Subject: Measuring arm for our hire fleet

We hire out field-mapping cells to makers of magnets and electric machines. We need a shelf-mounted six-axis robot arm with a field probe, 200 a year. Hirers change often and treat the arms roughly. It must survive being driven into its end stops at full motor torque, and a fitter must be able to change motors and worn drive parts on site. The halls are dusty, with the odd splash.

It carries 6 kg on an ISO 9409-1-40-4-M6 flange, plus 10 kg of the hirer's kit on the forearm. From the first axis to the wrist centre we need 1.9 m of reach. The wrist must also get 1 m below the pedestal's top, past its front edge, and the arm must swing through 200 degrees. The three big joints should do 140 degrees a second. Positions should repeat within 0.1 mm.

Our pedestal has four M20 bolts on 480 mm front to back by 540 mm across, and its edge is 105 mm in front of the front pair. Leave 150 mm of height above it for the services that cross it. It holds 400 kg. Our cabinet supplies 400 V and drives 8.7 kW of motors; its leads end in a size 24 B power plug and an 8-pin M12 plug.

Our Hall sensor has a 12 mm stub, 25 mm long, and a stem, 272 mm from shoulder to tip. The tip must stand at least 1 m out from the flange, with no metal but its own lead within 500 mm. That lead may share no conduit or connector with the motors.

We can pay about 30,000 euros an arm without the cabinet. You are a machine shop with a foundry nearby, so please plan no tooling that 200 a year can't pay back, and assembly by two fitters with a hoist.

---

**Over the edge**

The brief wants two things that pull apart: 1.9 m outward, and 1 m down past the edge of a pedestal. The front bolts are 105 mm behind that edge, and I put the first axis 375 mm behind it. With the shoulder straight above the first axis, the two links must span all 1,900 mm, and a link can't hang down without striking the pedestal. With the shoulder 450 mm forward they need only 1,450 mm. The 6 kg, 115 mm beyond the wrist centre, then loads the shoulder with 92 Nm instead of 119 Nm, and the links are lighter too. So the column is a long, low casting that carries the shoulder 75 mm past the edge and 245 mm above the foot's underside.

I make the link 680 mm and the forearm 970 mm, the latter 35 mm below the elbow's axis. Reach is 450 + 680 + 971 = 2,101 mm. The price is swing: so low a shoulder can't pass the connection boxes at the rear of the foot, so the first axis stops at 114 degrees each way.

The foot bolts to a 40 mm aluminium table on four steel posts, 60 mm thick and 200 mm long. They sink 3 mm into it and leave 197 mm for the services.

**Torque without a counterbalance**

The worst case for axis 2 is the arm stretched level. I estimate 38 kg for the link, 44 kg for the forearm with its motors and 8 kg for the wrist. With the payload and the 10 kg of kit: 38 × 0.34 + 44 × 0.88 + 8 × 1.63 + 6 × 1.77 + 10 × 0.89 = 84 kg m, or 830 Nm. An 11 Nm motor through a 125 to 1 cycloidal reducer gives 1,375 Nm, or 1,100 Nm at 80% efficiency. A spring counterbalance is therefore not needed, which saves money and a wear part. The brakes have to hold the arm instead: 830 / 125 = 6.6 Nm at the motor, which its maker has yet to confirm. At 3,500 rpm the joint could turn at 168 degrees a second; I set 156.

Axis 1 gets the same motor and reducer with a shorter input gear, which saves spares. Axis 3 needs about 245 Nm, and a 5.5 Nm motor with a smaller 125 to 1 unit is rated at 540 Nm. The reducers' own bearings carry the joints. The peaks of 2,400 and 1,100 Nm are above the two units' ratings of 1,500 and 700 Nm, so their maker must confirm the short-time torque.

The link hangs on one side only. A fork would need a second bearing seat in line at each end. Twelve M10 screws on a 124 mm circle, drawn to 32 kN each, hold 12 × 32 × 0.15 × 0.062 = 3.6 kNm by friction, 1.5 times the peak. At the elbow ten M8 screws on 84 mm, at 21 kN each, hold 1.3 kNm against 1.1, a margin that a wrench's scatter can use up, so their preload must be proved.

**Three shafts down one forearm**

Motors in the wrist would be simplest, but three of them at 3 kg each, 970 mm out, add 85 Nm at the elbow and bring cables through the wrist. I put them in a row behind the elbow, where they balance the forearm a little, and send the drive forward through nested shafts: a 30 × 26 mm tube for axis 4, a 17 × 13 mm tube for axis 6, and an 8 mm shaft for axis 5.

The 8 mm shaft is 984 mm long. Held only at its ends it would whirl at about 1,000 rpm, and it must run at 4,800. Three small bearings in rubber sleeves cut the spans to 270 mm. A fourth steadies the inner tube, which runs at 5,400 rpm. I estimate the lowest whirling speed at 9,700 rpm, still to be tested.

Strain wave units of 80, 80 and 50 to 1 drive the wrist, rated as axes at 50, 24 and 16 Nm. With 24 Nm on axis 5, less about 1 Nm for the hand's own weight, the 6 kg may have its centre 270 mm beyond the flange. Two toothed belts turn the corner inside the wrist over idlers. Bevel gears there would need shimming twice over, and I already have one mitre pair for axis 6. The shorter belt makes its quarter twist in 41 mm, which stretches its edges by (1.57 × 3 / 41)² / 2 = 0.66%. These belts are wear parts, and I need their maker's figure for life at that stretch.

**What the shop makes**

At 200 a year, dies don't pay and wooden patterns do. The large pieces are sand castings, machined where they mate. The base is ductile iron, because it stands still. The castings that move are A356 aluminium, with cores for the hollow column, link and forearm. The connector box, the hatches and the brackets are laser-cut steel; pulleys, caps and pins are turned. Motors, reducers, belts, bearings and conduit parts are bought. The three wrist motors are one type.

**Knocks**

Axes 1 to 3 end on polyurethane sleeves over 42CrMo4 pins. On axis 1 the full 2,400 Nm at 164 mm is 14.6 kN, 68 mm from the root of a 30 mm pin: 375 MPa. The 20 mm pins of axes 2 and 3 see about 315 and 120 MPa. Quenched and tempered, the steel yields above 650 MPa. The post of axis 2 takes the most: the motor pushes it with 19.0 kN, and with the arm's own weight on top it is (2,400 + 830) Nm / 126 mm = 25.6 kN. Four M10 screws at 32 kN would hold only 4 × 32 × 0.15 = 19.2 kN by friction, and the post could slip until they bear in their holes. So its foot is a long arc on six screws, drawn to 40 kN each as their class 10.9 allows, which hold 6 × 40 × 0.15 = 36 kN; the pin then sees 425 MPa. After a crash at speed, pins and sleeves are to be renewed; its force on castings and reducers remains to be worked out. Axis 5 meets a rubber wedge.

**Cables and probe**

Twelve motor leads and an earth pass a sealing insert into a 48 mm conduit over axis 1. Its upper bend swivels, so 470 mm of free conduit serves the whole swing. A second conduit runs along the link to a storage loop beside the elbow. No motor lead enters the wrist.

The probe is a stainless tube of 525 mm, then 390 mm of acetal rod that takes the sensor's stub. Its screened cable has its own couplers. It is lashed under the second conduit at the shoulder, but never inside it. From a post its lower end would hang through the height kept for the services, so the lower coupler is clipped flat under the table, 27 mm deep with its clip, and the cable drops only in front of the pedestal.

**Building and mending**

The column gets its two reducers on the bench and is screwed to the foot from below, so both go onto the table together, and the first reducer can only be changed with the foot off the table. The forearm is built with its wrist on the bench and hoisted on. The foot and shoulder have M16 threads for eyebolts. Input gears are bolted to the three main motors and come out with them, once the oil is drained. For the first motor, the conduit's arch above it must come off too. The brakes are in the motors, so the arm must be propped before the second or third comes out. A forgotten prop could cost a fitter's hand, so a yellow plate, glued to the casting beside each of these two motors, calls for the prop. The prop and its seats aren't in the model yet, and must be drawn before release. The wrist belts lie behind a cover with seven screws. The two belts at the motors circle the shafts, so changing one means taking off the three wrist motors and their plate.

**Against the brief**

- Payload 6 kg and 10 kg: met on rated torque, with the 6 kg centred within 270 mm of the flange. Flange: met.
- Reach 1.9 m: met, 2.10 m.
- 1 m below the pedestal: met. With the link 80 degrees down and the forearm hanging straight down, 670 + 970 − 482 = 1,158 mm.
- Swing 200 degrees: met, 228.
- Speed 140 degrees a second: met, 156 on all three.
- Repeatability 0.1 mm: to be tested, at a steady temperature. In a hall 3 degrees warmer the acetal rod grows 390 × 0.00011 × 3 = 0.13 mm, and the stretched aluminium arm about as much, so the sensor's position must be checked against a fixed point after such a change.
- Pedestal bolts and 150 mm of height: met, 170 mm under the probe's coupler and 197 mm elsewhere.
- 400 kg: met; I estimate 315 to 335 kg with table and probe; loaded, 335 + 6 + 10 = 351 kg.
- 400 V, 8.7 kW and both plugs: met; 2 × 2.8 + 1.6 + 3 × 0.5 = 8.7 kW.
- End stops at full torque: to be tested on axes 1, 2, 3 and 5. By calculation the pins and the foot of axis 2's post hold, but the reducers' short-time torque isn't confirmed. Axes 4 and 6 have no end stops, only the controller's limits; turning past them could tear the sensor's lead, so both need stops, or limits that hirers can't change.
- Sensor 1 m out: met, 1,215 mm.
- No metal within 500 mm: met, 662 mm to the stainless tube. The M4 screw that holds the sensor is nylon, as a steel one would be 283 mm from the tip.
- Separate sensor lead: met.
- Motors and worn drive parts changed on site: met by the layout for motors and belts; the time is to be tested. For the reducers it isn't shown, and needs a worked-out procedure.
- Dust and splashes: lip seals, gaskets and sealed bearings; to be tested.
- 30,000 euros: not costed; I have to price it before release. Sand patterns, shared motors and reducers, and no counterbalance serve it.
- Tooling and two fitters: met by patterns and bench-built units.

Two weak spots remain. The ranges don't all combine: with the link leaning back, a forearm folded over backward meets the conduit's arch on the column, and an arm lowered past the edge strikes the table if it swings aside, so the controller must still be set to bar both. And the probe's cable passes the resolver box by only about 15 mm at the end of axis 1, so it needs a guard there.

design.py (build123d, millimetres) builds the pieces and their assembly, and ends with product, the parts list, where each made piece names the folder of its shop programs. Its other words: bodies: what moves as one, the first standing still; joins: how the copies of a body hold; joints: a tree, each at 0 in the pose drawn; couples: gears, screws, belts and cables; cables: drawn only; order: each copy with the way it comes from, and how far; show: about six seconds of the product at work; stands: false if it is held, hung or bolted down; mounted: what a wall, door or bench holds; edge: stands at a table's edge; yearly: how many are made in a year; spec: the ratings, loads, sizes and flows of such a product; drives: what moves each axis; tools: tool points with their payload. Part 1 of 5:

FILE: design.py
"""Six-axis shelf robot for 6 kg with a long forearm, carrying a field probe."""
import math
from bisect import bisect
from collections import namedtuple
from functools import cache
from itertools import accumulate

from build123d import *


# ---------------------------------------------------------------- how holes and seats are listed
# A cut lies under a plane whose normal points out of the piece. kind: tap, drill, ream, spot (flat counterbore),
# bore (a fitting seat with a lead-in) or pocket; size: a diameter, or width, height and corner radius; z: its mouth.
# lead: depth and angle of a lead-in that is longer than the usual one.
Cut = namedtuple("Cut", "kind size depth spots z pitch lead", defaults=([(0, 0)], 0, None, None))
PITCH = {3: 0.5, 4: 0.7, 5: 0.8, 6: 1, 8: 1.25, 10: 1.5, 16: 2, 20: 2.5}  # ISO 261 coarse
CLEAR = {3: 3.4, 4: 4.5, 5: 5.5, 6: 6.6, 8: 9, 10: 11, 20: 22}  # ISO 273 medium
HEAD = {3: (5.5, 2.5), 4: (7, 3), 5: (8.5, 4), 6: (10, 5), 8: (13, 6), 10: (16, 8), 20: (30, 17)}  # ISO 4762 head and key
RUN_OUT = 2.5  # pitches of core hole under a thread
LEAD_IN, O_RING_LEAD, CRANE_LEAD = 0.5, (3, 30), (3, 45)
SLIP, WIDE_SLIP = 0.04, 0.12  # off a spigot's diameter, up to 100 and over
TIGHT, EASE = 0.008, 0.02  # on a shaft in its bearings, k5; off it where hubs slide on
BOND = 0.05  # play of a round seat that is filled with retaining compound
EDGE_BREAK = 0.4  # on cut edges that a hand meets; small pieces are tumbled instead
# The pin beside a round dowel or a spigot is a diamond pin: it only clocks the joint, and lets the holes' distance differ by d x play / (2 x land)
Diamond = namedtuple("Diamond", "d length seat land tight play")  # seat: its pressed length, so much tight, p6
FOOT_DIAMOND, SMALL_DIAMOND, DIAMOND_ANGLE, DIAMOND_ROOT = Diamond(16, 50, 24, 4, 0.025, SLIP), Diamond(6, 12, 5.5, 1.5, 0.015, EASE), 30, 0.5
SAW_D, SAW_WIDTH = 40, 6  # the side cutter that faces the back of a flange
DRAFT = 1.5
SLOPE = math.tan(math.radians(DRAFT))
FEELER, NOTCH_LENGTH = 4, 10  # mastering: on axes 1 to 3 a feeler goes through a cartridge into a hole; on the wrist a flat gauge drops into two notches


def polar(radius, angle):
    return radius * math.cos(math.radians(angle)), radius * math.sin(math.radians(angle))


def ring(circle, count, start=None):
    return [polar(circle / 2, (180 / count if start is None else start) + k * 360 / count) for k in range(count)]


def corners(x, y, at=(0, 0)):
    return [(at[0] + i * x, at[1] + j * y) for i, j in ((1, 1), (-1, 1), (-1, -1), (1, -1))]


def mirrored(spots):
    """The same spots, seen from the other side."""
    return [(x, -y) for x, y in spots]


def flipped(plane, z=0):
    return Plane(plane.from_local_coords((0, 0, z)), plane.x_dir, -plane.z_dir)


def radial(plane, radius, angle, z):
    """The plane that touches a cylinder about the given plane's normal."""
    way = plane.x_dir * polar(1, angle)[0] + plane.y_dir * polar(1, angle)[1]
    return Plane(plane.from_local_coords((*polar(radius, angle), z)), plane.z_dir, way)


def notch(floor, angle, depth, z=0):
    """A mastering notch in a rim, open outward from the radius of its floor."""
    size = (FEELER, NOTCH_LENGTH) if angle % 180 else (NOTCH_LENGTH, FEELER)
    return Cut("pocket", (*size, 1.9), depth, [polar(floor + NOTCH_LENGTH / 2, angle)], z)


def past(radius, half):
    """Degrees from a buffer's middle, at the limit of its axis, to the face that stops it."""
    return STOP_PLAY + math.degrees(math.asin(half / radius))


# ---------------------------------------------------------------- axes
SHOULDER_X, SHOULDER_Z = 450, 245
LINK_LENGTH = 680
FOREARM_DROP, FOREARM_LENGTH = 35, 970
HAND_LENGTH = 115
POSE = {1: 0, 2: -107.5, 3: 87, 4: 0, 5: 112.5, 6: 0}  # from stretched level and forward; positive is down
LIMITS = {1: (-114, 114), 2: (-110, 80), 3: (-130, 154), 4: (-350, 350), 5: (-130, 130), 6: (-350, 350)}
STOP_PLAY = 1.5  # degrees from a limit to its buffer
SPEEDS = {1: 156, 2: 156, 3: 156, 4: 335, 5: 355, 6: 647}

# ---------------------------------------------------------------- bought units
Motor = namedtuple("Motor", "side flange body cap pilot circle screw shaft reach key")
MAIN_MOTOR = Motor(140, 14, 205, 40, 130, 165, 10, 24, 36, 8)
ELBOW_MOTOR = Motor(112, 12, 150, 35, 95, 130, 8, 19, 36, 6)
WRIST_MOTOR = Motor(72, 8, 136, 25, 60, 82, 5, 14, 30, 5)
PILOT_HEIGHT, KEY_PROUD = 3, 2
CENTRE_HOLES = {24: (8, 19), 19: (6, 16), 14: (5, 12.5)}  # DIN 332 D, in the end of a motor's shaft: thread and depth
PLUG_D, PLUG_LENGTH, PLUG_THREAD, PLUG_GRIP, PLUG_GLAND, SOCKET_END = 27, 52, 23, 9, 4, 38  # M23 motor connectors
Cycloid = namedtuple("Cycloid", "d flange circle count screw body rear out out_d out_circle out_count dowel sleeve gap")
MAIN_GEAR = Cycloid(268, 30, 240, 14, 10, 210, 28, 52, 180, 124, 12, (0, 75), 40, 80)  # gap: from its seat to the motor's
SHOULDER_GEAR = MAIN_GEAR._replace(gap=136)
ELBOW_GEAR = Cycloid(220, 22, 198, 12, 8, 172, 22, 46, 130, 84, 10, (0, 55), 35, 154)
INPUT_PILOT, DRAW_BOLTS = 12, {1: 45, 2: 100, 3: 120}  # an input gear reaches so far into its carrier; a bolt of this length draws it onto the end of the motor's shaft
BONDED_SEALS = {6: (11, 6.7, 1), 8: (14, 8.7, 1)}  # under a draw bolt's head, they keep the oil from the motor
OIL_PORT, OIL_PORT_D, PORT_RING, PORT_RING_SEAT = (0, -75), 8, (10, 2), (14, 1.5)  # the port goes through a main carrier
CARRIER_DIAMOND = Diamond(8, 20, 11, 2, 0.02, EASE)  # pressed home in the casting, it slides into the carrier, so no press loads the reducer's bearings
O_RING_CORD, O_RING_GROOVE, O_RING_AT = 3, (2.4, 4), -10  # groove depth and width
Wave = namedtuple("Wave", "d flange circle count screw body rear front_d front out out_d out_circle out_count out_screw")
WAVE_4 = Wave(115, 9, 102, 12, 4, 90, 27.5, 90, 18, 21, 76, 57, 12, 4)
WAVE_5 = Wave(91, 7, 83, 8, 3, 74, 7, 74, 7, 13, 74, 65, 6, 4)
WAVE_6 = Wave(78, 6, 70, 8, 3, 54, 18, 58, 18, 21, 50, 16, 4, 4)
Hollow = namedtuple("Hollow", "bore shaft end_d end circle count")  # a hollow input shaft and the M3 threads in its end
INPUT_4, INPUT_5 = Hollow(29, 35, 47, -33.5, 40, 6), Hollow(14, 34, 34, 15, 27, 4)
WAVE_5_PILOT, INPUT_THREAD, CRANK_THROW, LUG_THICKNESS = 46, {INPUT_4: 5, INPUT_5: 7}, 1.5, 1
OUTPUT_BOLTS = {w: ring(w.out_circle, w.out_count, start) for w, start in ((WAVE_4, None), (WAVE_5, 0), (WAVE_6, None))}
BEARINGS = {"6906": (30, 47, 9), "6803": (17, 26, 5), "6703": (17, 23, 4), "6800": (10, 19, 5), "6000": (10, 26, 8), "698": (8, 19, 6), "688": (8, 16, 5), "MR128": (8, 12, 3.5)}
SEAT_R = {name: (d + BOND) / 2 for name, (_, d, _) in BEARINGS.items()}  # a locating outer ring is bonded, as warm aluminium lets go of a press fit; the others float
MAIN_SEAL, ELBOW_SEAL, CROSS_SEAL, FLANGE_SEAL = (40, 62, 7), (35, 47, 7), (12, 19, 5), (50, 58, 4)  # DIN 3760, form A
WASHERS = {4: (9, 4.3, 0.8), 8: (16, 8.4, 1.6), 10: (20, 10.5, 2)}  # ISO 7089
Stop = namedtuple("Stop", "d length pin seat")  # a buffer sleeve, and the pin that carries it: diameter, and depth in the casting
# The stops hold the drives' peak torque, which bends the pins of axes 1 to 3 with 380, 310 and 120 MPa, and axis 2's with 425 when the arm's weight comes on top; after a crash at speed they are renewed.
LONG_STOP, SHORT_STOP = Stop(50, 85, 30, 65), Stop(40, 21, 20, 32)
CONDUIT_D, HOLDER_HEIGHT, HOLDER_EAR, HOLDER_HOLES = 48, 34, 8, 36.5
CONDUIT_BORE, CONDUIT_SOCKET, CONDUIT_SLIT, CONDUIT_CLAMP = 43, (62, 34), (2, 13), (9, 0.8, 2)  # a socket's diameter and depth; its slits; the width, thickness and set-back of the band that draws them shut
GUIDE_BORE, GUIDE_MOUTH = 52, 51  # the conduit slides through the guide on the arm
MITRE_MODULE, MITRE_TEETH, MITRE_FACE, MITRE_BORE, MITRE_HUB, MITRE_BACK, MITRE_PIN = 1.5, 20, 7, 12, 24, 30, 24  # back and pin from the apex

# ---------------------------------------------------------------- base frame
FOOT_REAR, FOOT_HALF, FOOT_HEIGHT, FOOT_BOLTS = -510, 215, 36, corners(165, 165)
SEAT_1 = Plane((0, 0, 127), (1, 0, 0), (0, 0, -1))
CARRIER_1_Z = SEAT_1.origin.Z - MAIN_GEAR.out
RECESS = 3  # centres a reducer's carrier
BASE_BOSS_R, BASE_HOLLOW_R, BASE_GRIP = 136, 84, 24
FOOT_POCKETS = [(x, y, 134, 146) for x in (-420, -268) for y in (-122, 122)] + [(0, y, 246, 52) for y in (-171, 171)] + [(171, 0, 52, 246), (-245, 0, 186, 62)]
FOOT_POCKET_DEPTH = 22
STOP_1_R, STOP_1_POST, STOP_1_TOP, STOP_1_BOSS = 164, (40, 36, 5), 76, (66, 200)  # the column's boss: diameter and top
STOP_1_ANGLE = LIMITS[1][1] + past(STOP_1_R, (LONG_STOP.d + STOP_1_POST[1]) / 2)
TOWER_REAR, TOWER_FRONT, TOWER_HALF, TOWER_FOOT, TOWER_TOP, TOWER_SHEET, TOWER_LIP = -490, -355, 82, 38, 258, 4, 34
TOWER_MIDDLE = (TOWER_REAR + TOWER_FRONT) / 2
TOWER_BOLTS = corners(40, 38, (TOWER_MIDDLE, 0))
EARTH_SCREW, TOWER_EARTH = (-160, -50), (45, -25)
FOOT_PINS, FOOT_PIN_DEPTH, GAUGE_1 = [(-165, -110), (-165, 110)], FOOT_DIAMOND.seat, (-188, 90)
GAUGE_POST_D, GAUGE_POST_HEIGHT, GAUGE_POST_SEAT, DRAIN_Z = 22, 124, (16, 12), 60
FOOT_SCREWS = [(x, -105) for x in (-474, -346, -288)]  # they blank the holes for a dress pack's plate
FOOT_EYES = [(-344, 196), (-344, -196)]  # for DIN 580 M16 eyebolts, with a third on the shoulder
BASE_UNDER, BASE_TOP = flipped(Plane.XY), Plane.XY.offset(FOOT_HEIGHT)
CARRIER_BOLTS = ring(MAIN_GEAR.out_circle, MAIN_GEAR.out_count)
FIXTURE_HOLES = [(-440, 150), (-440, -150), (-80, 171), (-80, -171), (171, 90), (171, -90)]  # they hold it on the mill
BASE_CUTS = {
    "fixture": (BASE_TOP, [Cut("drill", CLEAR[6], FOOT_HEIGHT - FOOT_POCKET_DEPTH, FIXTURE_HOLES)]),
    "under": (BASE_UNDER, [Cut("spot", 18, 3, CARRIER_BOLTS, BASE_GRIP + 3 - CARRIER_1_Z),
                           Cut("drill", CLEAR[20], FOOT_HEIGHT, FOOT_BOLTS), Cut("ream", 16, FOOT_HEIGHT, FOOT_PINS, lead=CRANE_LEAD)]),
    "top": (BASE_TOP, [Cut("bore", MAIN_GEAR.out_d, RECESS, z=CARRIER_1_Z + RECESS - FOOT_HEIGHT), Cut("pocket", 40, 2, FOOT_BOLTS),
                       Cut("drill", CLEAR[10], BASE_GRIP + 4, CARRIER_BOLTS, CARRIER_1_Z - FOOT_HEIGHT),
                       Cut("tap", 6, 12, TOWER_BOLTS, TOWER_FOOT - FOOT_HEIGHT), Cut("tap", 5, 12, [EARTH_SCREW]),
                       *(Cut("tap", 8, FOOT_HEIGHT - FOOT_POCKET_DEPTH + 1, [spot]) for spot in FOOT_SCREWS), Cut("ream", *GAUGE_POST_SEAT, [GAUGE_1])]),
    "carrier": (Plane.XY.offset(CARRIER_1_Z), [Cut("ream", CARRIER_DIAMOND.d, CARRIER_DIAMOND.seat, mirrored([MAIN_GEAR.dowel])), Cut("spot", *PORT_RING_SEAT, mirrored([OIL_PORT]))]),
    "port": (Plane.XY.offset(CARRIER_1_Z), [Cut("drill", OIL_PORT_D, CARRIER_1_Z - DRAIN_Z + 1, mirrored([OIL_PORT]))]),  # the drill's point ends in the drain, 7 over the hollow
    "drain": (radial(Plane.XY, BASE_BOSS_R - 1, 90, DRAIN_Z), [Cut("tap", 10, 10, pitch=1), Cut("drill", OIL_PORT_D - 1, BASE_BOSS_R - 1 + OIL_PORT[1])]),
    "eyes": (BASE_UNDER, [Cut("tap", 16, FOOT_HEIGHT, FOOT_EYES)])}

# ---------------------------------------------------------------- the table that the robot is bolted to; its posts stand on the pedestal
TABLE_SIZE, TABLE_X, TABLE_THICK, POST_D, POST_LENGTH, POST_SCREW_SINK = (660, 800, 6), 30, 40, 60, 200, 21
POSTS = corners(240, 270, (TABLE_X, 0))
COUPLER_SEAT, COUPLER_CLIP, COUPLER_CLIP_SCREWS = Plane((312, -195, -TABLE_THICK), (-1, 0, 0), (0, 0, -1)), (16, 52, 3), [(0, 21), (0, -21)]  # the clip's width, span and thickness
TABLE_CUTS = {"top": (Plane.XY, [Cut("pocket", 33, POST_SCREW_SINK, POSTS)]),
              "holes": (Plane.XY, [Cut("tap", 20, TABLE_THICK, FOOT_BOLTS), Cut("drill", CLEAR[20], TABLE_THICK, POSTS), Cut("ream", 16, FOOT_PIN_DEPTH, FOOT_PINS)]),
              "under": (flipped(Plane.XY, -TABLE_THICK), [Cut("bore", POST_D, RECESS, POSTS)]),
              "coupler": (COUPLER_SEAT, [Cut("tap", 4, 11, COUPLER_CLIP_SCREWS)])}
POST_CUTS = {"top": (Plane.XY.offset(POST_LENGTH), [Cut("tap", 20, 38)]), "foot": (flipped(Plane.XY), [Cut("tap", 20, 38)])}  # the foot takes the pedestal's bolt

# ---------------------------------------------------------------- boxes on the base
Sheet = namedtuple("Sheet", "plane thickness width path radii")  # path: corners of one face in the plane; the metal lies to its left
TOWER_SHELL = Sheet(Plane.XY.offset((TOWER_FOOT + TOWER_TOP) / 2), TOWER_SHEET, TOWER_TOP - TOWER_FOOT,
                    [(TOWER_REAR, -TOWER_HALF), (TOWER_FRONT, -TOWER_HALF), (TOWER_FRONT, TOWER_HALF), (TOWER_REAR, TOWER_HALF)], [TOWER_SHEET] * 2)
TOWER_LIP_X = TOWER_FRONT - TOWER_SHEET
TOWER_FRAME = Sheet(Plane.XZ, TOWER_SHEET, 2 * (TOWER_HALF - TOWER_SHEET) - 1,
                    [(TOWER_LIP_X, TOWER_TOP - TOWER_LIP), (TOWER_LIP_X, TOWER_TOP), (TOWER_REAR, TOWER_TOP), (TOWER_REAR, TOWER_FOOT), (TOWER_LIP_X, TOWER_FOOT), (TOWER_LIP_X, TOWER_FOOT + TOWER_LIP)], [TOWER_SHEET] * 4)
TOWER_FACE = Plane((TOWER_FRONT, 0, (TOWER_FOOT + TOWER_TOP) / 2), (0, 1, 0), (1, 0, 0))
TOWER_SCREWS = corners(55, (TOWER_TOP - TOWER_FOOT) / 2 - 24)
TOWER_LID, TOWER_GASKET, TOWER_LID_SCREWS = 2, 2, [(-66, 62), (-66, -62)]  # the lid shuts the seams between roof and shell
FITTING_SEAT, FITTING_BLOCK, FITTING_SCREWS, FITTING_HEIGHT = Plane((-407, 0, TOWER_TOP + TOWER_GASKET + TOWER_LID), (1, 0, 0), (0, 0, 1)), (80, 112, 31), corners(28, 44), 78
TOWER_ROOF, FITTING_HOLE = FITTING_SEAT.offset(-TOWER_GASKET - TOWER_LID), 54
INSERT_SIZE, INSERT_SEAT, INSERT_FREE, INSERT_NECK = (64, 64, 20), 16, 18, 10  # the fitting's screws squeeze a rubber insert, which grips and seals each lead
X30_SEAT, X30_SCREWS = Plane((TOWER_REAR, 0, 135), (0, 1, 0), (-1, 0, 0)), corners(16, 65)  # heavy-duty connector size 24 B
BOX_SEAT = Plane((-432, -TOWER_HALF, 156), (math.cos(math.radians(25)), 0, -math.sin(math.radians(25))), (0, -1, 0))
BOX_SIDE, BOX_HEIGHT, BOX_WALL, BOX_FLOOR, BOX_CORNER, LID_HEIGHT, LID_EDGE = 140, 108, 5, 8, 12, 10, 4
BOX_SCREWS, LID_SCREWS, BOX_HOLE, BOX_HOLE_AT = corners(28, 28), corners(59, 59), 30, (0, 41)
BOX_GROMMET_BORE, BOX_WINDOW, GROMMET_LIP = 23, 37, 3
X31_SEAT = Plane((-BOX_SIDE / 2 + 2, 0, 70), (0, 1, 0), (-1, 0, 0))
BOARD_SIZE, BOARD_THICKNESS, BOARD_AT, STANDOFF = (92, 82), 1.6, (0, -15), 15
BOARD_HOLES = corners(42, 37, BOARD_AT)
RESOLVER_SOCKETS, DATA_SOCKET, SOCKET_HEIGHT = [(x, y) for y in (-49, -37) for x in (-25, 0, 25)], (-27, 20), 10
TOWER_SHELL_CUTS = {"front": (TOWER_FACE, [Cut("drill", CLEAR[4], TOWER_SHEET, TOWER_SCREWS), Cut("tap", 5, TOWER_SHEET, [TOWER_EARTH])]),
                    "side": (BOX_SEAT, [Cut("drill", BOX_HOLE, TOWER_SHEET, [BOX_HOLE_AT]), Cut("tap", 4, TOWER_SHEET, BOX_SCREWS)])}
TOWER_FRAME_CUTS = {"lips": (TOWER_FACE, [Cut("tap", 4, TOWER_SHEET, TOWER_SCREWS, -TOWER_SHEET)]),
                    "top": (TOWER_ROOF, [Cut("drill", FITTING_HOLE, TOWER_SHEET), Cut("tap", 4, TOWER_SHEET, FITTING_SCREWS + TOWER_LID_SCREWS)]),
                    "rear": (X30_SEAT, [Cut("pocket", (36, 112, 3), TOWER_SHEET), Cut("tap", 4, TOWER_SHEET, X30_SCREWS)]),
                    "floor": (Plane.XY.offset(TOWER_FOOT + TOWER_SHEET), [Cut("drill", CLEAR[6], TOWER_SHEET, TOWER_BOLTS)])}
BOX_CUTS = {"rim": (Plane.XY.offset(BOX_HEIGHT), [Cut("tap", 5, 14, LID_SCREWS)]),
            "back": (flipped(Plane.XY), [Cut("pocket", BOX_WINDOW, BOX_FLOOR, mirrored([BOX_HOLE_AT])), Cut("drill", CLEAR[4], BOX_FLOOR, BOX_SCREWS), Cut("tap", 3, BOX_FLOOR, mirrored(BOARD_HOLES))]),
            "side": (X31_SEAT, [Cut("spot", 24, 3, z=3), Cut("tap", 16, 6, pitch=1.5)])}
LID_CUTS = {"top": (Plane.XY.offset(LID_HEIGHT), [Cut("spot", 10, 5, LID_SCREWS), Cut("drill", CLEAR[5], LID_HEIGHT, LID_SCREWS)])}

# ---------------------------------------------------------------- column
# x, bottom, top, far side, near side (toward -y), fullness, parting
TRUNK_ROWS = [(-134, 178, 290, -78, 78, 2.8, 0), (-70, 170, 308, -112, 112, 3, 0), (0, 166, 332, -122, 122, 3, 0), (100, 162, 357, -112, 122, 3, 0),
              (200, 159, 375, -86, 116, 3, 0), (300, 156, 382, -56, 94, 3, 0), (370, 148, 380, -18, 70, 3, 0), (440, 140, 372, -5, 60, 3, 0)]
TRUNK_TAIL, TRUNK_WALL, TRUNK_HOLLOW_ROWS = 26, 11, 7
RING_R, DRUM_R, MOTOR_WALL = 136, 116, 30
SHELF_Z, SHELF_THICK, SHELF_CORNER, SHELF_REAR = 177, 24, 45, -229
SHELF_OUTLINE = [(70, 100), (-60, 172), (-225, 172), (SHELF_REAR, 0), (-225, -172), (-70, -240), (10, -240), (90, -90)]
SHELF_HOLDER = (-42, -186, 183)
WELL_REAR, WELL_FRONT, WELL_HALF = -109, 132, 88
SEAT_2 = Plane((SHOULDER_X, -72, SHOULDER_Z), (1, 0, 0), (0, -1, 0))
BARREL_R, BARREL_FAR, MOTOR_BOSS_R = 140, 8, 110
GUSSET_R, GUSSET_DEPTH, GUSSET_RISE = BARREL_R - 9, 24, 74  # a gusset at 45 degrees inside joins the trunk's wall to the barrel, behind the reducer's recess
MOTOR_SEAT_1, MOTOR_SEAT_2 = flipped(SEAT_1, -MAIN_GEAR.gap), flipped(SEAT_2, -SHOULDER_GEAR.gap)
LUG_2_ANGLE, LUG_2_R, LUG_2_WIDTH, GAUGE_2_R, GAUGE_3_R, GAUGE_TAP = 70, 164, 38, 149, 134, 12
GAUGE_2 = polar(GAUGE_2_R, LUG_2_ANGLE)
STOP_2_R, STOP_2_ANGLE, STOP_FOOT, STOP_FOOT_THICK, STOP_FOOT_GRIP = 126, 270, (121.5, 31), 15, 5  # the foot of the buffer's post is an arc: radius, width
SIDE_RIB, SIDE_HOLES = ((259, 290), (60, 10, 4), 112), [(278, 260), (278, 239)]  # they seat a dress pack's clamp
EYE_SEAT = Plane((SHOULDER_X, -28, SHOULDER_Z + BARREL_R + 2.5), (1, 0, 0), (0, 0, 1))
BRACKET_SEAT, BRACKET_PAD, BRACKET_SCREWS = Plane((172, 0, 376), (1, 0, 0), (0, 0, 1)), (56, 66), [(2, 14), (2, -14)]
HATCH_SEAT, HATCH_SIDE, HATCH_WINDOW, HATCH_SCREWS, HATCH_SHEET = Plane((205, 110, 266), (1, 0, 0), (0, 1, 0)), 116, 84, corners(48, 48), 2
HATCH_CORNER, HATCH_FEED, HATCH_FEED_AT = 5, (70, 70, 10), (145, 107)  # the window is cored into its corners, and a tongue of the floor feeds the rim as it freezes
GROMMET_HOLE, GROMMET_BORE = 60, 50
CASE_BOLTS, SHOULDER_BOLTS = ring(MAIN_GEAR.circle, MAIN_GEAR.count), ring(MAIN_GEAR.circle, MAIN_GEAR.count, 0)
STOP_POST_BOLTS = SHOULDER_BOLTS[8:14]  # on four the post could slip
STOP_POST_CUTS = {"foot": (Plane.XY.offset(STOP_FOOT_THICK), [Cut("spot", 18, STOP_FOOT_THICK - STOP_FOOT_GRIP, STOP_POST_BOLTS), Cut("drill", CLEAR[10], STOP_FOOT_THICK, STOP_POST_BOLTS)])}
OIL_PLUGS_1, OIL_PLUGS_2 = [(84, 36), (84, -36)], [(0, 88), (0, -88)]
GEAR_BORE = Cut("bore", MAIN_GEAR.body, MAIN_GEAR.rear + 2, lead=O_RING_LEAD)
MOTOR_SEAT_CUTS = [Cut("bore", MAIN_MOTOR.pilot, 4), Cut("bore", MAIN_SEAL[1], 14, z=-4), Cut("pocket", 54, 13, z=-18), Cut("tap", 10, 18, ring(MAIN_MOTOR.circle, 4))]
HOLDER_SCREWS = [(0, HOLDER_HOLES), (0, -HOLDER_HOLES)]
SHELF_SEAT, GAUGE_1_SEAT, SHELF_EARTH = (Plane(at, (1, 0, 0), (0, 0, 1)) for at in (SHELF_HOLDER, (*GAUGE_1, SHELF_HOLDER[2]), (-122, -124, 186)))
TIE_HOLES = [*((-208, y) for y in (135, 45, -45, -135)), (-140, 155), (-75, 155), (-140, -190), (5, -212)]  # in the shelf; they hold it on the mill
WEB_HALF, WEBS, WEB_HOLES = 8, [((250, 156), (200, 38, 10)), ((246, 386), (56, 44, 14))], [*((x, 147) for x in range(215, 316, 25)), (234, 394), (258, 394)]  # keel and ear hold it on its side
TRUNK_DRAIN = Plane((330, -20, 153), (1, 0, 0), (0, 0, -1))  # under the low end of the trunk's hollow
COLUMN_CUTS = {
    "ties": (Plane.XY.offset(SHELF_Z + SHELF_THICK / 2), [Cut("drill", CLEAR[6], SHELF_THICK, TIE_HOLES)]),
    "webs": (Plane.XZ.offset(WEB_HALF), [Cut("drill", CLEAR[6], 2 * WEB_HALF, WEB_HOLES)]),
    "drain": (TRUNK_DRAIN, [Cut("drill", CLEAR[6], TRUNK_WALL + 4)]),
    "under": (SEAT_1, [GEAR_BORE, Cut("tap", 10, 22, CASE_BOLTS), Cut("bore", LONG_STOP.pin, LONG_STOP.seat, [(STOP_1_R, 0)])]),
    "eye": (EYE_SEAT, [Cut("pocket", 36, 3, z=3), Cut("tap", 16, 28)]),
    "side": (Plane.XZ.offset(96), [Cut("pocket", 18, 7, SIDE_HOLES, 7), Cut("tap", 8, 11, SIDE_HOLES)]),
    "motor 1": (MOTOR_SEAT_1, [Cut("pocket", (174, 146, 11), 4, [(12, 0)], 4), *MOTOR_SEAT_CUTS, Cut("tap", 10, 10, OIL_PLUGS_1, pitch=1), Cut("drill", 9, 32, OIL_PLUGS_1)]),
    "bracket": (BRACKET_SEAT, [Cut("tap", 8, 22, BRACKET_SCREWS)]),
    "shelf": (SHELF_SEAT, [Cut("pocket", (36, 92, 8.5), 5, z=5), Cut("tap", 5, 16, HOLDER_SCREWS)]),
    "gauge": (GAUGE_1_SEAT, [Cut("spot", 28, 5, z=5), Cut("tap", 8, 17)]),
    "earth": (SHELF_EARTH, [Cut("pocket", 44, 2, z=2), Cut("tap", 5, 12)]),
    "gear 2": (SEAT_2, [Cut("pocket", MAIN_GEAR.d + 6, 24, z=24), GEAR_BORE, Cut("tap", 10, 22, SHOULDER_BOLTS), Cut("tap", 8, GAUGE_TAP, [GAUGE_2])]),
    "feeler": (flipped(Plane.XZ).shift_origin((SHOULDER_X, 0, SHOULDER_Z)), [Cut("spot", 10, -SEAT_2.origin.Y - GAUGE_TAP - 2, mirrored([GAUGE_2]))]),
    "motor 2": (MOTOR_SEAT_2, [*MOTOR_SEAT_CUTS, Cut("tap", 10, 10, OIL_PLUGS_2, pitch=1), Cut("drill", 9, 32, OIL_PLUGS_2)]),
    "hatch": (HATCH_SEAT, [Cut("tap", 5, 10, HATCH_SCREWS)])}
HATCH_CUTS = {"face": (Plane.XY.offset(HATCH_SHEET), [Cut("drill", CLEAR[5], HATCH_SHEET, HATCH_SCREWS), Cut("drill", GROMMET_HOLE, HATCH_SHEET)])}
ELBOW_X, ELBOW_Z, ELBOW_R, ELBOW_FOOT, ELBOW_HOLDER_Z, ELBOW_MOUTH = 102, 528, 66, 346, 406, -21
ELBOW_FLANGE, ELBOW_FLANGE_X, ELBOW_RIB = (64, 92, 3), (-7, -2), (8, 89)  # the rib on its back: width, radius
ELBOW_SWIVEL, ELBOW_SWING, ELBOW_REACH = (420, 456), 0.5, 70  # the bend swivels on its upright leg, and the conduit turns it back by about half of axis 1
ARCH_X, ARCH_NARROW, ARCH_TIP, ARCH_TOP, ARCH_R = ELBOW_X + HOLDER_HEIGHT, 64, 8, 575, 100
ARCH = Sheet(Plane.XZ, 5, 90, [(ARCH_TIP, ARCH_TOP), (ARCH_X, ARCH_TOP), (ARCH_X, BRACKET_SEAT.origin.Z), (196, BRACKET_SEAT.origin.Z)], [ARCH_R, 5])
ARCH_HOLDER = Plane((ARCH_X, 0, ELBOW_HOLDER_Z), (0, 0, 1), (-1, 0, 0))
ELBOW_SEAT, ELBOW_AXIS = Plane((ELBOW_MOUTH, 0, ELBOW_Z), (0, 0, -1), (-1, 0, 0)), Plane.XY.shift_origin((ELBOW_X, 0, 0))
ARCH_CUTS = {"leg": (ARCH_HOLDER, [Cut("tap", 5, ARCH.thickness, HOLDER_SCREWS)]),
             "foot": (BRACKET_SEAT, [Cut("drill", CLEAR[8], ARCH.thickness, BRACKET_SCREWS, ARCH.thickness)])}

# ---------------------------------------------------------------- link arm: x from axis 2 to axis 3; heights count outward (-y) from the middle plane
SEAT_3 = Plane.XZ.offset(78)
LINK_SEAT = SEAT_3.origin.length + ELBOW_GEAR.out
LINK_INNER, LINK_FLOOR, LINK_PARTING, LINK_WALL, LINK_EDGE, LINK_LEAN = 140, 150, 152, 10, 11, 7
LINK_FOOT_R, LINK_HEAD_R, LINK_WAIST_R = 102, 80, 3000  # the flanks are one arc that touches both ends
LINK_CROWN = [(-110, 165), (335, 285), (770, 166)]  # an arc
LINK_SCOOPS = [((0, 78), (78, 54)), ((LINK_LENGTH, 56), (631, 48))]  # two circles each: x, radius
LINK_PADS, LINK_PAD = [(192, 278), (522, 271)], (26, 58)  # x and height; they take a dress pack
LUG_FACES = [(STOP_2_ANGLE + limit + way * past(STOP_2_R, SHORT_STOP.d / 2), way) for limit, way in zip(LIMITS[2], (-1, 1))]
LINK_LUGS, LINK_LUG_END = [[polar(r, face + way * a) for r, a in ((88, 0), (142, 0), (142, 8), (88, 50))[::way]] for face, way in LUG_FACES], 122  # stops of axis 2
BUFFER_3_R, BUFFER_3_ANGLE, BUFFER_3_PROUD, BUFFER_3_BOSS = 135, sum(LIMITS[3]) / 2, 26, 21
RIB_HALF, LINK_RIB_END = 180 - LIMITS[3][1] + BUFFER_3_ANGLE - past(BUFFER_3_R, SHORT_STOP.d / 2), 106
LINK_RIB = [polar(r, 180 + k * RIB_HALF) for r, ks in ((148, (-1, 0, 1)), (120, (1, 0, -1))) for k in ks]  # its ends are the stops of axis 3
LINK_HOLDERS = [Plane((x, -LINK_FLOOR, 0), (1, 0, 0), (0, -1, 0)) for x in (84, 618)]
HEAD_BOLTS = [(LINK_LENGTH + x, y) for x, y in ring(ELBOW_GEAR.out_circle, ELBOW_GEAR.out_count)]
LINK_GRIP, LINK_END = 22, LINK_LENGTH + LINK_HEAD_R - 2.5  # a flat where the gate is cut off
LINK_DRAINS = [(x, y) for x, _ in LINK_PADS for y in (15, -15)]  # they hold it on the mill and drain it
LINK_CUTS = {
    "inner": (flipped(Plane.XZ, LINK_SEAT - RECESS), [Cut("bore", MAIN_GEAR.out_d, RECESS), Cut("bore", ELBOW_GEAR.out_d, RECESS, [(LINK_LENGTH, 0)]),
                                                      Cut("drill", CLEAR[10], 28, CARRIER_BOLTS, -RECESS), Cut("drill", CLEAR[8], 28, HEAD_BOLTS, -RECESS)]),
    "carriers": (flipped(Plane.XZ, LINK_SEAT), [Cut("ream", CARRIER_DIAMOND.d, CARRIER_DIAMOND.seat, mirrored([MAIN_GEAR.dowel, (LINK_LENGTH, ELBOW_GEAR.dowel[1])])), Cut("spot", *PORT_RING_SEAT, mirrored([OIL_PORT]))]),
    "outer": (Plane.XZ.offset(LINK_SEAT + LINK_GRIP), [Cut("spot", 22, 5, CARRIER_BOLTS, 5), Cut("spot", 18, 5, HEAD_BOLTS, 5)]),
    "pads": (Plane.XZ, [Cut("tap", 8, 20, [(x, 15), (x, -15)], top) for x, top in LINK_PADS]),
    "drains": (flipped(Plane.XZ, LINK_INNER), [Cut("drill", CLEAR[6], LINK_FLOOR - LINK_INNER, LINK_DRAINS), Cut("ream", FEELER, 6, [(GAUGE_2_R, 0)]),
                                               Cut("ream", FEELER, 6, [(LINK_LENGTH - GAUGE_3_R, 0)], LINK_INNER - LINK_RIB_END)]),
    "holders": (flipped(Plane.XZ, LINK_SEAT - RECESS), [Cut("tap", 5, 30, [(h.origin.X, y) for h in LINK_HOLDERS for _, y in HOLDER_SCREWS])])}

# ---------------------------------------------------------------- arm: origin on axis 3, x forward; FOREARM's z runs along axis 4
FOREARM = Plane((0, 0, -FOREARM_DROP), (0, 1, 0), (1, 0, 0))
NOSE_END, EXTENSION_LENGTH, NOSE_FLANGE_R, NOSE_SPIGOT, NOSE_BOLTS = 400, 300, 73, 100, ring(130, 12)
NOSE_CURVE = [(71, 30), (68, 120), (61, 205), (53, 290), (55, 335), (65, 363), (NOSE_FLANGE_R, 378)]  # radius, x
NOSE_HOLLOW = [(0, 0), (42, 0), (44, 80), (59, 110), (53, 205), (45, 290), (44, 340), (44, NOSE_END + 40), (0, NOSE_END + 40)]
ELBOW_BARREL_R, ELBOW_OIL_ROOM, ELBOW_OIL_WALL = 113, 37, 11
MOTOR_SEAT_3 = flipped(SEAT_3, -ELBOW_GEAR.gap)
ARM_LUGS, ARM_LUG_R, ARM_LUG_WIDTH = (55, -70), 149, 32  # the upper one takes the gauge cartridge
BUFFER_3 = polar(BUFFER_3_R, BUFFER_3_ANGLE)
BELT_BOX, BELT_ROOM, BELT_BOX_REAR, BELT_BOX_FRONT, BEARING_WALL = (92, 286, 20), (62, 256, 14), -114, -62, (-66, -50)
BELT_BOX_CROWN = (18, 240, 8)
MOTOR_SPACING = 95
PLATE_SEAT = flipped(FOREARM, BELT_BOX_REAR)  # its y points down
PLATE_SCREWS, PLATE_DOWELS, PLATE_DOWEL_SEAT, PLATE_GRIP = corners(38.5, 16), [(38.5, 30), (-38.5, -30)], 7, 10
PLATE_STEPS = {4: (MOTOR_SPACING, 4), 5: (0, 45), 6: (-MOTOR_SPACING, 22)}  # axis: its motor's place, and the plate's thickness there
PLATE_MIDDLE, PULLEY_WAY = 76, 62
SLIDE, SLIDE_THICK, SLIDE_TRAVEL, SLIDE_SLOTS = (92, 86, 6), 9, 4, corners(41, 33)  # a belted motor slides so far each way, to take its belt and to tighten it
SLIDE_SCREWS = {axis: [(x, y + PLATE_STEPS[axis][0]) for x, y in SLIDE_SLOTS] for axis in (4, 6)}
MOTOR_FACE = {axis: BELT_BOX_REAR - top - SLIDE_THICK * (axis in SLIDE_SCREWS) for axis, (_, top) in PLATE_STEPS.items()}
ARM_BRACKET_X, ARM_BRACKET_TOP = 128, 104
ARM_PAD = Plane((ARM_BRACKET_X, MOTOR_SEAT_3.origin.Y, -FOREARM_DROP), (1, 0, 0), (0, 1, 0))
ARM_PAD_SCREWS = [(22, 0), (-22, 0)]
LOAD_PAD, LOAD_PAD_SIZE, LOAD_PAD_HOLES = Plane((205, 0, 33), (1, 0, 0), (0, 0, 1)), (56, 26, 10), [(-14, 0), (14, 0)]  # for the 10 kg that may ride on the arm
LOAD_PAD_THICK, LOAD_PAD_TAP = 26, 16  # it goes on inside the nose, so that its holes are blind
# The bracket carries the conduit's guide and, behind it, the clip that holds its end. The loop between them stores what axis 3 draws out
ARM_BRACKET_ENDS, ARM_BRACKET_OUT, ARM_BRACKET_WEB, ARM_BRACKET_SCREW = (-120, ARM_BRACKET_X + 46), (126, 166), 60, (-ARM_BRACKET_X, -FOREARM_DROP - 71)
ARM_BRACKET = Sheet(Plane.YZ.offset(sum(ARM_BRACKET_ENDS) / 2), 5, ARM_BRACKET_ENDS[1] - ARM_BRACKET_ENDS[0],
                    [(ARM_BRACKET_OUT[1], ARM_BRACKET_TOP), (ARM_PAD.origin.Y, ARM_BRACKET_TOP), (ARM_PAD.origin.Y, -52)], [5])
ARM_GUIDE = Plane((ARM_BRACKET_X, ARM_PAD.origin.Y + 28, ARM_BRACKET_TOP), (0, 1, 0), (0, 0, 1))
ARM_HOLDER = Plane((-80, 138, ARM_BRACKET_TOP), (*polar(1, 240), 0), (0, 0, 1))
ARM_BRACKET_CUTS = {"leg": (ARM_PAD, [Cut("drill", CLEAR[6], ARM_BRACKET.thickness, [*ARM_PAD_SCREWS, ARM_BRACKET_SCREW], ARM_BRACKET.thickness)]),
                    **{name: (seat, [Cut("tap", 5, ARM_BRACKET.thickness, HOLDER_SCREWS)]) for name, seat in (("guide", ARM_GUIDE), ("clip", ARM_HOLDER))}}

# belts and pulleys: HTD 5M at the motors, HTD 3M in the wrist, with grooves to JB/T 7512.2
Belt = namedtuple("Belt", "pitch width land back tooth groove")  # land and back from the cords; tooth: radius, height; groove: root radius, depth, tip radius
HTD_5M, HTD_3M, GROOVE_FLARE = Belt(5, 9, 0.57, 1.13, (1.49, 2.06), (1.56, 2.16, 0.48)), Belt(3, 6, 0.38, 0.85, (0.87, 1.17), (0.91, 1.28, 0.3)), 7
Wheel = namedtuple("Wheel", "belt teeth face r track")  # r: over its teeth; track: radius of the middle of the belt's band
MOTOR_WHEEL, WRIST_WHEEL, IDLER_WHEEL = (Wheel(belt, teeth, face, r, r + (belt.land + belt.back) / 2) for belt, teeth, face in ((HTD_5M, 28, 10.5), (HTD_3M, 48, 7), (HTD_3M, 26, 7))
                                         for r in [round(teeth * belt.pitch / (2 * math.pi) - belt.land, 2)])
PULLEY_RIM, PULLEY_RIM_R = 1.5, 25
PULLEY_LENGTH, PULLEY_SCREW, PULLEY_WEB = 21, 16.5, 8  # from the open end of the teeth
MOTOR_PULLEY_LENGTH, MOTOR_PULLEY_SCREW = 38, 28
REAR_PULLEY = {4: -91, 6: -113}  # x of the teeth's open end
SHAFTS = {4: (30, 26), 6: (17, 13), 5: (8, 0)}  # outside, bore
SHAFT_KEY, SHAFT_KEY_AT = (2, 10, 1.2), 6.5  # DIN 6885: width, length, depth in the shaft; its middle from each end
SET_SCREW = 8  # length
COUPLING_REAR, COUPLING_LENGTH, COUPLING_HUB, COUPLING_D = -155.5, 40, 13, 32
COUPLING_ENDS = [(WRIST_MOTOR.shaft, COUPLING_HUB / 2), (SHAFTS[5][0], COUPLING_LENGTH - COUPLING_HUB / 2)]  # bore, and the middle of its hub
Steady = namedtuple("Steady", "bearing tube places")  # bearings between the shafts, in rubber sleeves that take up the drawn bore's scatter
STEADIES, SLEEVE_SQUEEZE, SLEEVE_LIP = {6: Steady("6703", 4, [400]), 5: Steady("MR128", 6, [160, 430, 700])}, 0.15, 0.6  # no shaft whirls under 9000 rpm, and the fastest runs at 5400
# The outer tube is located at the wrist, the inner tube in the outer one's pulley, whose seat turns under the belt's pull, and the central shaft in the inner tube's front pulley
FLOAT = 0.5  # a shaft's other bearings have at least so much room to slide, and the warm forearm grows 0.25
WINDOW_SEATS = {name: Plane((-87.5, 0, way * (BELT_BOX[1] / 2 - 1) - FOREARM_DROP), (1, 0, 0), (0, 0, way)) for name, way in (("top", 1), ("bottom", -1))}
WINDOW, WINDOW_COVER, WINDOW_SCREWS = (35, 34, 6), (46, 56, 6), [(0, 22.5), (0, -22.5)]  # to guide and try the belts, and to reach the pulleys' set screws
GAUGE_3, TUBE_SEAT, TUBE_SEAT_DEPTH = polar(GAUGE_3_R, ARM_LUGS[0]), 2 * SEAT_R["6906"], 12
OIL_SEATS_3 = {name: Plane((0, SEAT_3.origin.Y + 30, way * (ELBOW_BARREL_R - 3)), (1, 0, 0), (0, 0, way)) for name, way in (("fill", 1), ("drain", -1))}
ARM_CUTS = {
    "gear": (SEAT_3, [Cut("bore", ELBOW_GEAR.body, ELBOW_GEAR.rear + 2, lead=O_RING_LEAD), Cut("tap", 8, 20, ring(ELBOW_GEAR.circle, ELBOW_GEAR.count)), Cut("bore", ELBOW_SEAL[1], 8, z=-ELBOW_OIL_ROOM),
                      Cut("pocket", 41, 4, z=-ELBOW_OIL_ROOM - 8), Cut("ream", SHORT_STOP.pin, SHORT_STOP.seat, [BUFFER_3], BUFFER_3_PROUD), Cut("tap", 8, GAUGE_TAP, [GAUGE_3])]),
    "feeler": (flipped(Plane.XZ), [Cut("spot", 10, -SEAT_3.origin.Y - GAUGE_TAP - 2, mirrored([GAUGE_3]))]),
    "motor": (MOTOR_SEAT_3, [Cut("bore", ELBOW_MOTOR.pilot, 4), Cut("tap", 8, 15, ring(ELBOW_MOTOR.circle, 4))]),
    "pad": (ARM_PAD, [Cut("tap", 6, 18, ARM_PAD_SCREWS), Cut("tap", 6, 13, [ARM_BRACKET_SCREW])]),
    "rear": (PLATE_SEAT, [Cut("bore", TUBE_SEAT, TUBE_SEAT_DEPTH, z=BELT_BOX_REAR - BEARING_WALL[0]), Cut("pocket", 42, 5, z=BELT_BOX_REAR - BEARING_WALL[0] - TUBE_SEAT_DEPTH),
                          Cut("tap", 5, 12, PLATE_SCREWS), Cut("ream", 6, PLATE_DOWEL_SEAT, PLATE_DOWELS)]),
    "nose": (FOREARM.offset(NOSE_END), [Cut("bore", NOSE_SPIGOT, 4), Cut("tap", 6, 13, NOSE_BOLTS)]),
    "slides": (PLATE_SEAT, [Cut("tap", 4, 13, SLIDE_SCREWS[4] + SLIDE_SCREWS[6])]),
    **{name: (seat, [Cut("pocket", tuple(v + 2 for v in WINDOW_COVER), 2, z=2), Cut("pocket", WINDOW, 18)]) for name, seat in WINDOW_SEATS.items()},
    **{f"{name} cover": (seat, [Cut("tap", 4, 10, WINDOW_SCREWS)]) for name, seat in WINDOW_SEATS.items()},
    "load": (LOAD_PAD, [Cut("tap", 8, LOAD_PAD_TAP, LOAD_PAD_HOLES)]),
    **{name: (seat, [Cut("spot", 16, 2.5, z=2.5), Cut("tap", 10, 10, pitch=1), Cut("drill", 9, 33)]) for name, seat in OIL_SEATS_3.items()}}
COUPLING_ACCESS = radial(Plane.XY, BELT_BOX[0] / 2, 0, BELT_BOX_REAR - COUPLING_REAR - COUPLING_HUB / 2)
MOTOR_BOLTS = ring(WRIST_MOTOR.circle, 4)
PLATE_CUTS = {
    "side": (COUPLING_ACCESS, [Cut("tap", 10, 17, pitch=1)]),
    "back": (Plane.XY, [*(Cut("bore", WRIST_MOTOR.pilot if axis == 5 else PULLEY_WAY, top, [(0, y)], top) for axis, (y, top) in PLATE_STEPS.items()),
                        Cut("tap", 5, 10, MOTOR_BOLTS, PLATE_STEPS[5][1]), Cut("spot", 10, PLATE_STEPS[5][1] - PLATE_GRIP, PLATE_SCREWS, PLATE_STEPS[5][1])]),
    "seat": (flipped(Plane.XY), [Cut("drill", CLEAR[5], PLATE_GRIP + 1, PLATE_SCREWS), Cut("ream", 6, 6, mirrored(PLATE_DOWELS)),
                                 *(Cut("drill", CLEAR[4], PLATE_STEPS[axis][1], mirrored(spots)) for axis, spots in SLIDE_SCREWS.items())])}
SLIDE_CUTS = {"back": (Plane.XY.offset(SLIDE_THICK), [Cut("bore", WRIST_MOTOR.pilot, SLIDE_THICK), Cut("pocket", (CLEAR[4], CLEAR[4] + 2 * SLIDE_TRAVEL, 2.2), SLIDE_THICK, SLIDE_SLOTS)]),
              "face": (flipped(Plane.XY), [Cut("tap", 5, SLIDE_THICK, MOTOR_BOLTS)])}
EXTENSION_FLANGE, EXTENSION_RIB, WRIST_R, WRIST_SPIGOT = 14, (67, 12), 79, 120
WRIST_BOLTS, WRIST_BOLT_SINKS = ([p for k, p in enumerate(ring(circle, 16)) if k not in (7, 8)] for circle in (144, 149))  # the mastering lug takes the place of two
EXTENSION_SEAT_R, EXTENSION_SEATS = 59.5, [(a + 17.5, a + 72.5) for a in (0, 90, 180, 270)]  # for the screw heads between the ribs
EXTENSION_OUTSIDE = [(NOSE_FLANGE_R, EXTENSION_FLANGE + 1.5), (60, EXTENSION_FLANGE + 3.5), (58, EXTENSION_FLANGE + 6), (58, 160), (62, 178), (72, 196), (72, 240), (WRIST_R, 258)]
EXTENSION_INSIDE = [(45, 14), (51, 20), (51, 160), (55, 180), (64, 199), (64, 255), (56, 275)]
WRIST_START, SEAT_4_Z = NOSE_END + EXTENSION_LENGTH, 38
# The roll reducer's hub plugs onto the outer tube. Its set screw is reached through a plugged hole, so the wrist comes off forward
HUB_LENGTH, HUB_R, HUB_SCREW, HUB_ACCESS_ANGLE = 21, 27, 16, 67.5
HUB_ACCESS = radial(Plane.XY, WRIST_R, HUB_ACCESS_ANGLE, EXTENSION_LENGTH + SEAT_4_Z + INPUT_4.end - HUB_SCREW)

EXTENSION_CUTS = {
    "access": (HUB_ACCESS, [Cut("tap", 10, 11, pitch=1), Cut("drill", 9, WRIST_R - EXTENSION_INSIDE[-1][0] + 2)]),
    "rear": (flipped(Plane.XY), [Cut("bore", TUBE_SEAT, TUBE_SEAT_DEPTH, z=RECESS), Cut("pocket", 42, 6, z=RECESS - TUBE_SEAT_DEPTH), Cut("drill", CLEAR[6], EXTENSION_FLANGE + 3, NOSE_BOLTS)]),
    "front": (Plane.XY.offset(EXTENSION_LENGTH), [Cut("bore", WRIST_SPIGOT, 4), Cut("tap", 5, 12, WRIST_BOLTS)])}

# ---------------------------------------------------------------- wrist: turned pieces are lists of radius and height
HOUSING_LENGTH, HOUSING_GRIP, NECK_R = 56, 10, 64
SEAT_4 = FOREARM.offset(WRIST_START + SEAT_4_Z)
Turned = namedtuple("Turned", "outside inside", defaults=([],))  # both from the low end to the high end
HOUSING_CONE, HOUSING_MOUTH, HOUSING_LUG, HOUSING_LUG_R = (14, 36), 118, (32, 32, 4), 82
HOUSING_CUTS = {"front": (Plane.XY, [Cut("pocket", HOUSING_MOUTH, HOUSING_LENGTH - SEAT_4_Z, z=HOUSING_LENGTH), Cut("bore", WAVE_4.body, SEAT_4_Z + RECESS, z=SEAT_4_Z),
                                     Cut("spot", 14, 26, WRIST_BOLT_SINKS, HOUSING_GRIP + 26), Cut("tap", 4, 9, ring(WAVE_4.circle, WAVE_4.count), SEAT_4_Z), notch(HOUSING_LUG_R - 4, 180, 10, HOUSING_CONE[1])]),
                "rear": (flipped(Plane.XY), [Cut("drill", CLEAR[5], HOUSING_GRIP + 1, WRIST_BOLTS)])}
ADAPTER_LENGTH, ADAPTER_PILOT, ADAPTER_GRIP = 12, 90, 5
BODY_BOLTS, BODY_DOWEL = [polar(57, a) for a in (-112.5, -67.5, -22.5, 22.5, 67.5, 112.5)], [(57, 0)]
ADAPTER = Turned([(NECK_R, -2), (NECK_R, ADAPTER_LENGTH)],
                 [(WAVE_4.out_d / 2, -2), (WAVE_4.out_d / 2, 0), (20, 0), (20, 2), (11.5, 2), (11.5, 5 - FLOAT), (SEAT_R["6803"], 5 - FLOAT), (SEAT_R["6803"], 10), (ADAPTER_PILOT / 2, 10), (ADAPTER_PILOT / 2, ADAPTER_LENGTH)])
ADAPTER_CUTS = {"front": (Plane.XY.offset(ADAPTER_LENGTH), [Cut("spot", 8, 5, OUTPUT_BOLTS[WAVE_4], -2), Cut("drill", CLEAR[4], 10, OUTPUT_BOLTS[WAVE_4], -2), Cut("tap", 5, 14, BODY_BOLTS),
                                                            Cut("ream", 6, 7, BODY_DOWEL), notch(NECK_R - 3, 180, 7)])}
INPUT_HUB = Turned([(HUB_R, -2), (HUB_R, HUB_LENGTH)], [(INPUT_4.end_d / 2, -2), (INPUT_4.end_d / 2, 0), (SHAFTS[4][0] / 2, 0), (SHAFTS[4][0] / 2, HUB_LENGTH)])
HUB_CUTS = {"face": (Plane.XY.offset(HUB_LENGTH), [Cut("drill", CLEAR[3], HUB_LENGTH, ring(INPUT_4.circle, INPUT_4.count))]),
            "side": (radial(Plane.XY, HUB_R, -HUB_ACCESS_ANGLE, HUB_SCREW), [Cut("tap", 5, 13)])}

# wrist body: origin at the wrist centre, x forward; heights count toward the cover (-y)
BODY_REAR = WRIST_START + SEAT_4_Z + WAVE_4.out + ADAPTER_LENGTH - FOREARM_LENGTH
BODY_PILOT, BODY_FLANGE, BODY_NECK_R, BODY_END_R, BODY_WAIST, BODY_TAIL = 1.8, 10, 51, 47, (-85, 41), (-168, 45)
BODY_INNER, BODY_FLOOR, BODY_RIM, BODY_FRONT, ROOM_HALF, ROOM_END_R, ROOM_REAR, BODY_BORE = 37, 42, 60, -90, 31, 37.5, -159, 54
COVER_SCREWS = [(42, 0), (0, 42), (0, -42), (-91, 36.5), (-91, -36.5), (-157, 38.5), (-157, -38.5)]
COVER_NOTCHES = [(x, y + math.copysign(2.2, y)) if y else (x + 2.2, 0) for x, y in COVER_SCREWS]
GASKET, COVER_HEIGHT, COVER_ROOM, COVER_GRIP, COVER_EDGE = 0.5, 13, 10, 7, 6
COVER_PANEL, COVER_PANEL_X, COVER_PANEL_PROUD, COVER_RELIEF = (76, 36, 17), -24, 1.5, (14, 2.5)  # the relief under the panel clears the cross shaft's screw
MULE_X, MULE_Y = {5: -118, 6: -146}, {5: -54, 6: -63.5}  # middle of each wrist belt on axis 4 and on axis 5
MULE_TRACK = WRIST_WHEEL.face / 2  # they run so far from the open end of the teeth
IDLER_RIM_R, IDLER_SPIGOT, IDLER_RIM_BORE = 14, 18.4, 18.6  # an idler's second rim is bonded on when the teeth are cut
AXLE_D, AXLE_SHOULDER, AXLE_FLOOR, AXLE_ENDS, AXLE_GRIP = 8, 10.4, -32, (-31.5, 41), 5.5  # its screw clamps bearings and spacers between shoulder and floor
AXLE_HEAD, AXLE_THROW, AXLE_TURN = 13, 0.8, 135  # an axle turns about its off-centre head and screw, and sets its belt's length by 2.2 each way
IDLER_Z = WRIST_WHEEL.track
AXLES = {axis: (MULE_X[axis] + IDLER_WHEEL.track, MULE_Y[axis] + IDLER_WHEEL.track) for axis in (5, 6)}
IDLER_LENGTH, IDLER_SEAT = IDLER_WHEEL.face + PULLEY_RIM, MULE_TRACK - BEARINGS["688"][2] / 2
IDLER = Turned([(r, z) for r, *ends in ((IDLER_SPIGOT / 2, -PULLEY_RIM, 0), (IDLER_WHEEL.r, 0, IDLER_WHEEL.face), (IDLER_RIM_R, IDLER_WHEEL.face, IDLER_LENGTH)) for z in ends],
               [(7, -PULLEY_RIM), (7, IDLER_SEAT), (SEAT_R["688"], IDLER_SEAT), (SEAT_R["688"], IDLER_LENGTH)])
IDLER_AXLE = Turned([(d / 2, z) for d, *ends in ((AXLE_D - EASE, AXLE_ENDS[0], IDLER_Z + 2.5), (AXLE_SHOULDER, IDLER_Z + 2.5, ROOM_HALF), (AXLE_HEAD + 3, ROOM_HALF, AXLE_ENDS[1])) for z in ends])
AXLE_CUTS = {"slot": (Plane.XY.offset(AXLE_ENDS[1]), [Cut("pocket", (19, 2.4, 1.19), 2, [(AXLE_THROW, 0)])]), "foot": (flipped(Plane.XY, AXLE_ENDS[0]), [Cut("tap", 4, 9, [(AXLE_THROW, 0)])])}
AXLE_PIVOTS = [tuple(Vector(at) + polar(AXLE_THROW, AXLE_TURN))[:2] for at in AXLES.values()]
IDLER_SPACER, FOOT_SPACER = (Turned([(AXLE_SHOULDER / 2, z) for z in ends], [(4.1, z) for z in ends]) for ends in ((2.5 - IDLER_Z, IDLER_Z - 2.5), (AXLE_FLOOR, -IDLER_Z - 2.5)))
SEAT_5, AXLE_SCREW_SEAT = Plane.XZ.offset(BODY_INNER - WAVE_5.out), flipped(Plane.XY, AXLE_FLOOR - AXLE_GRIP)
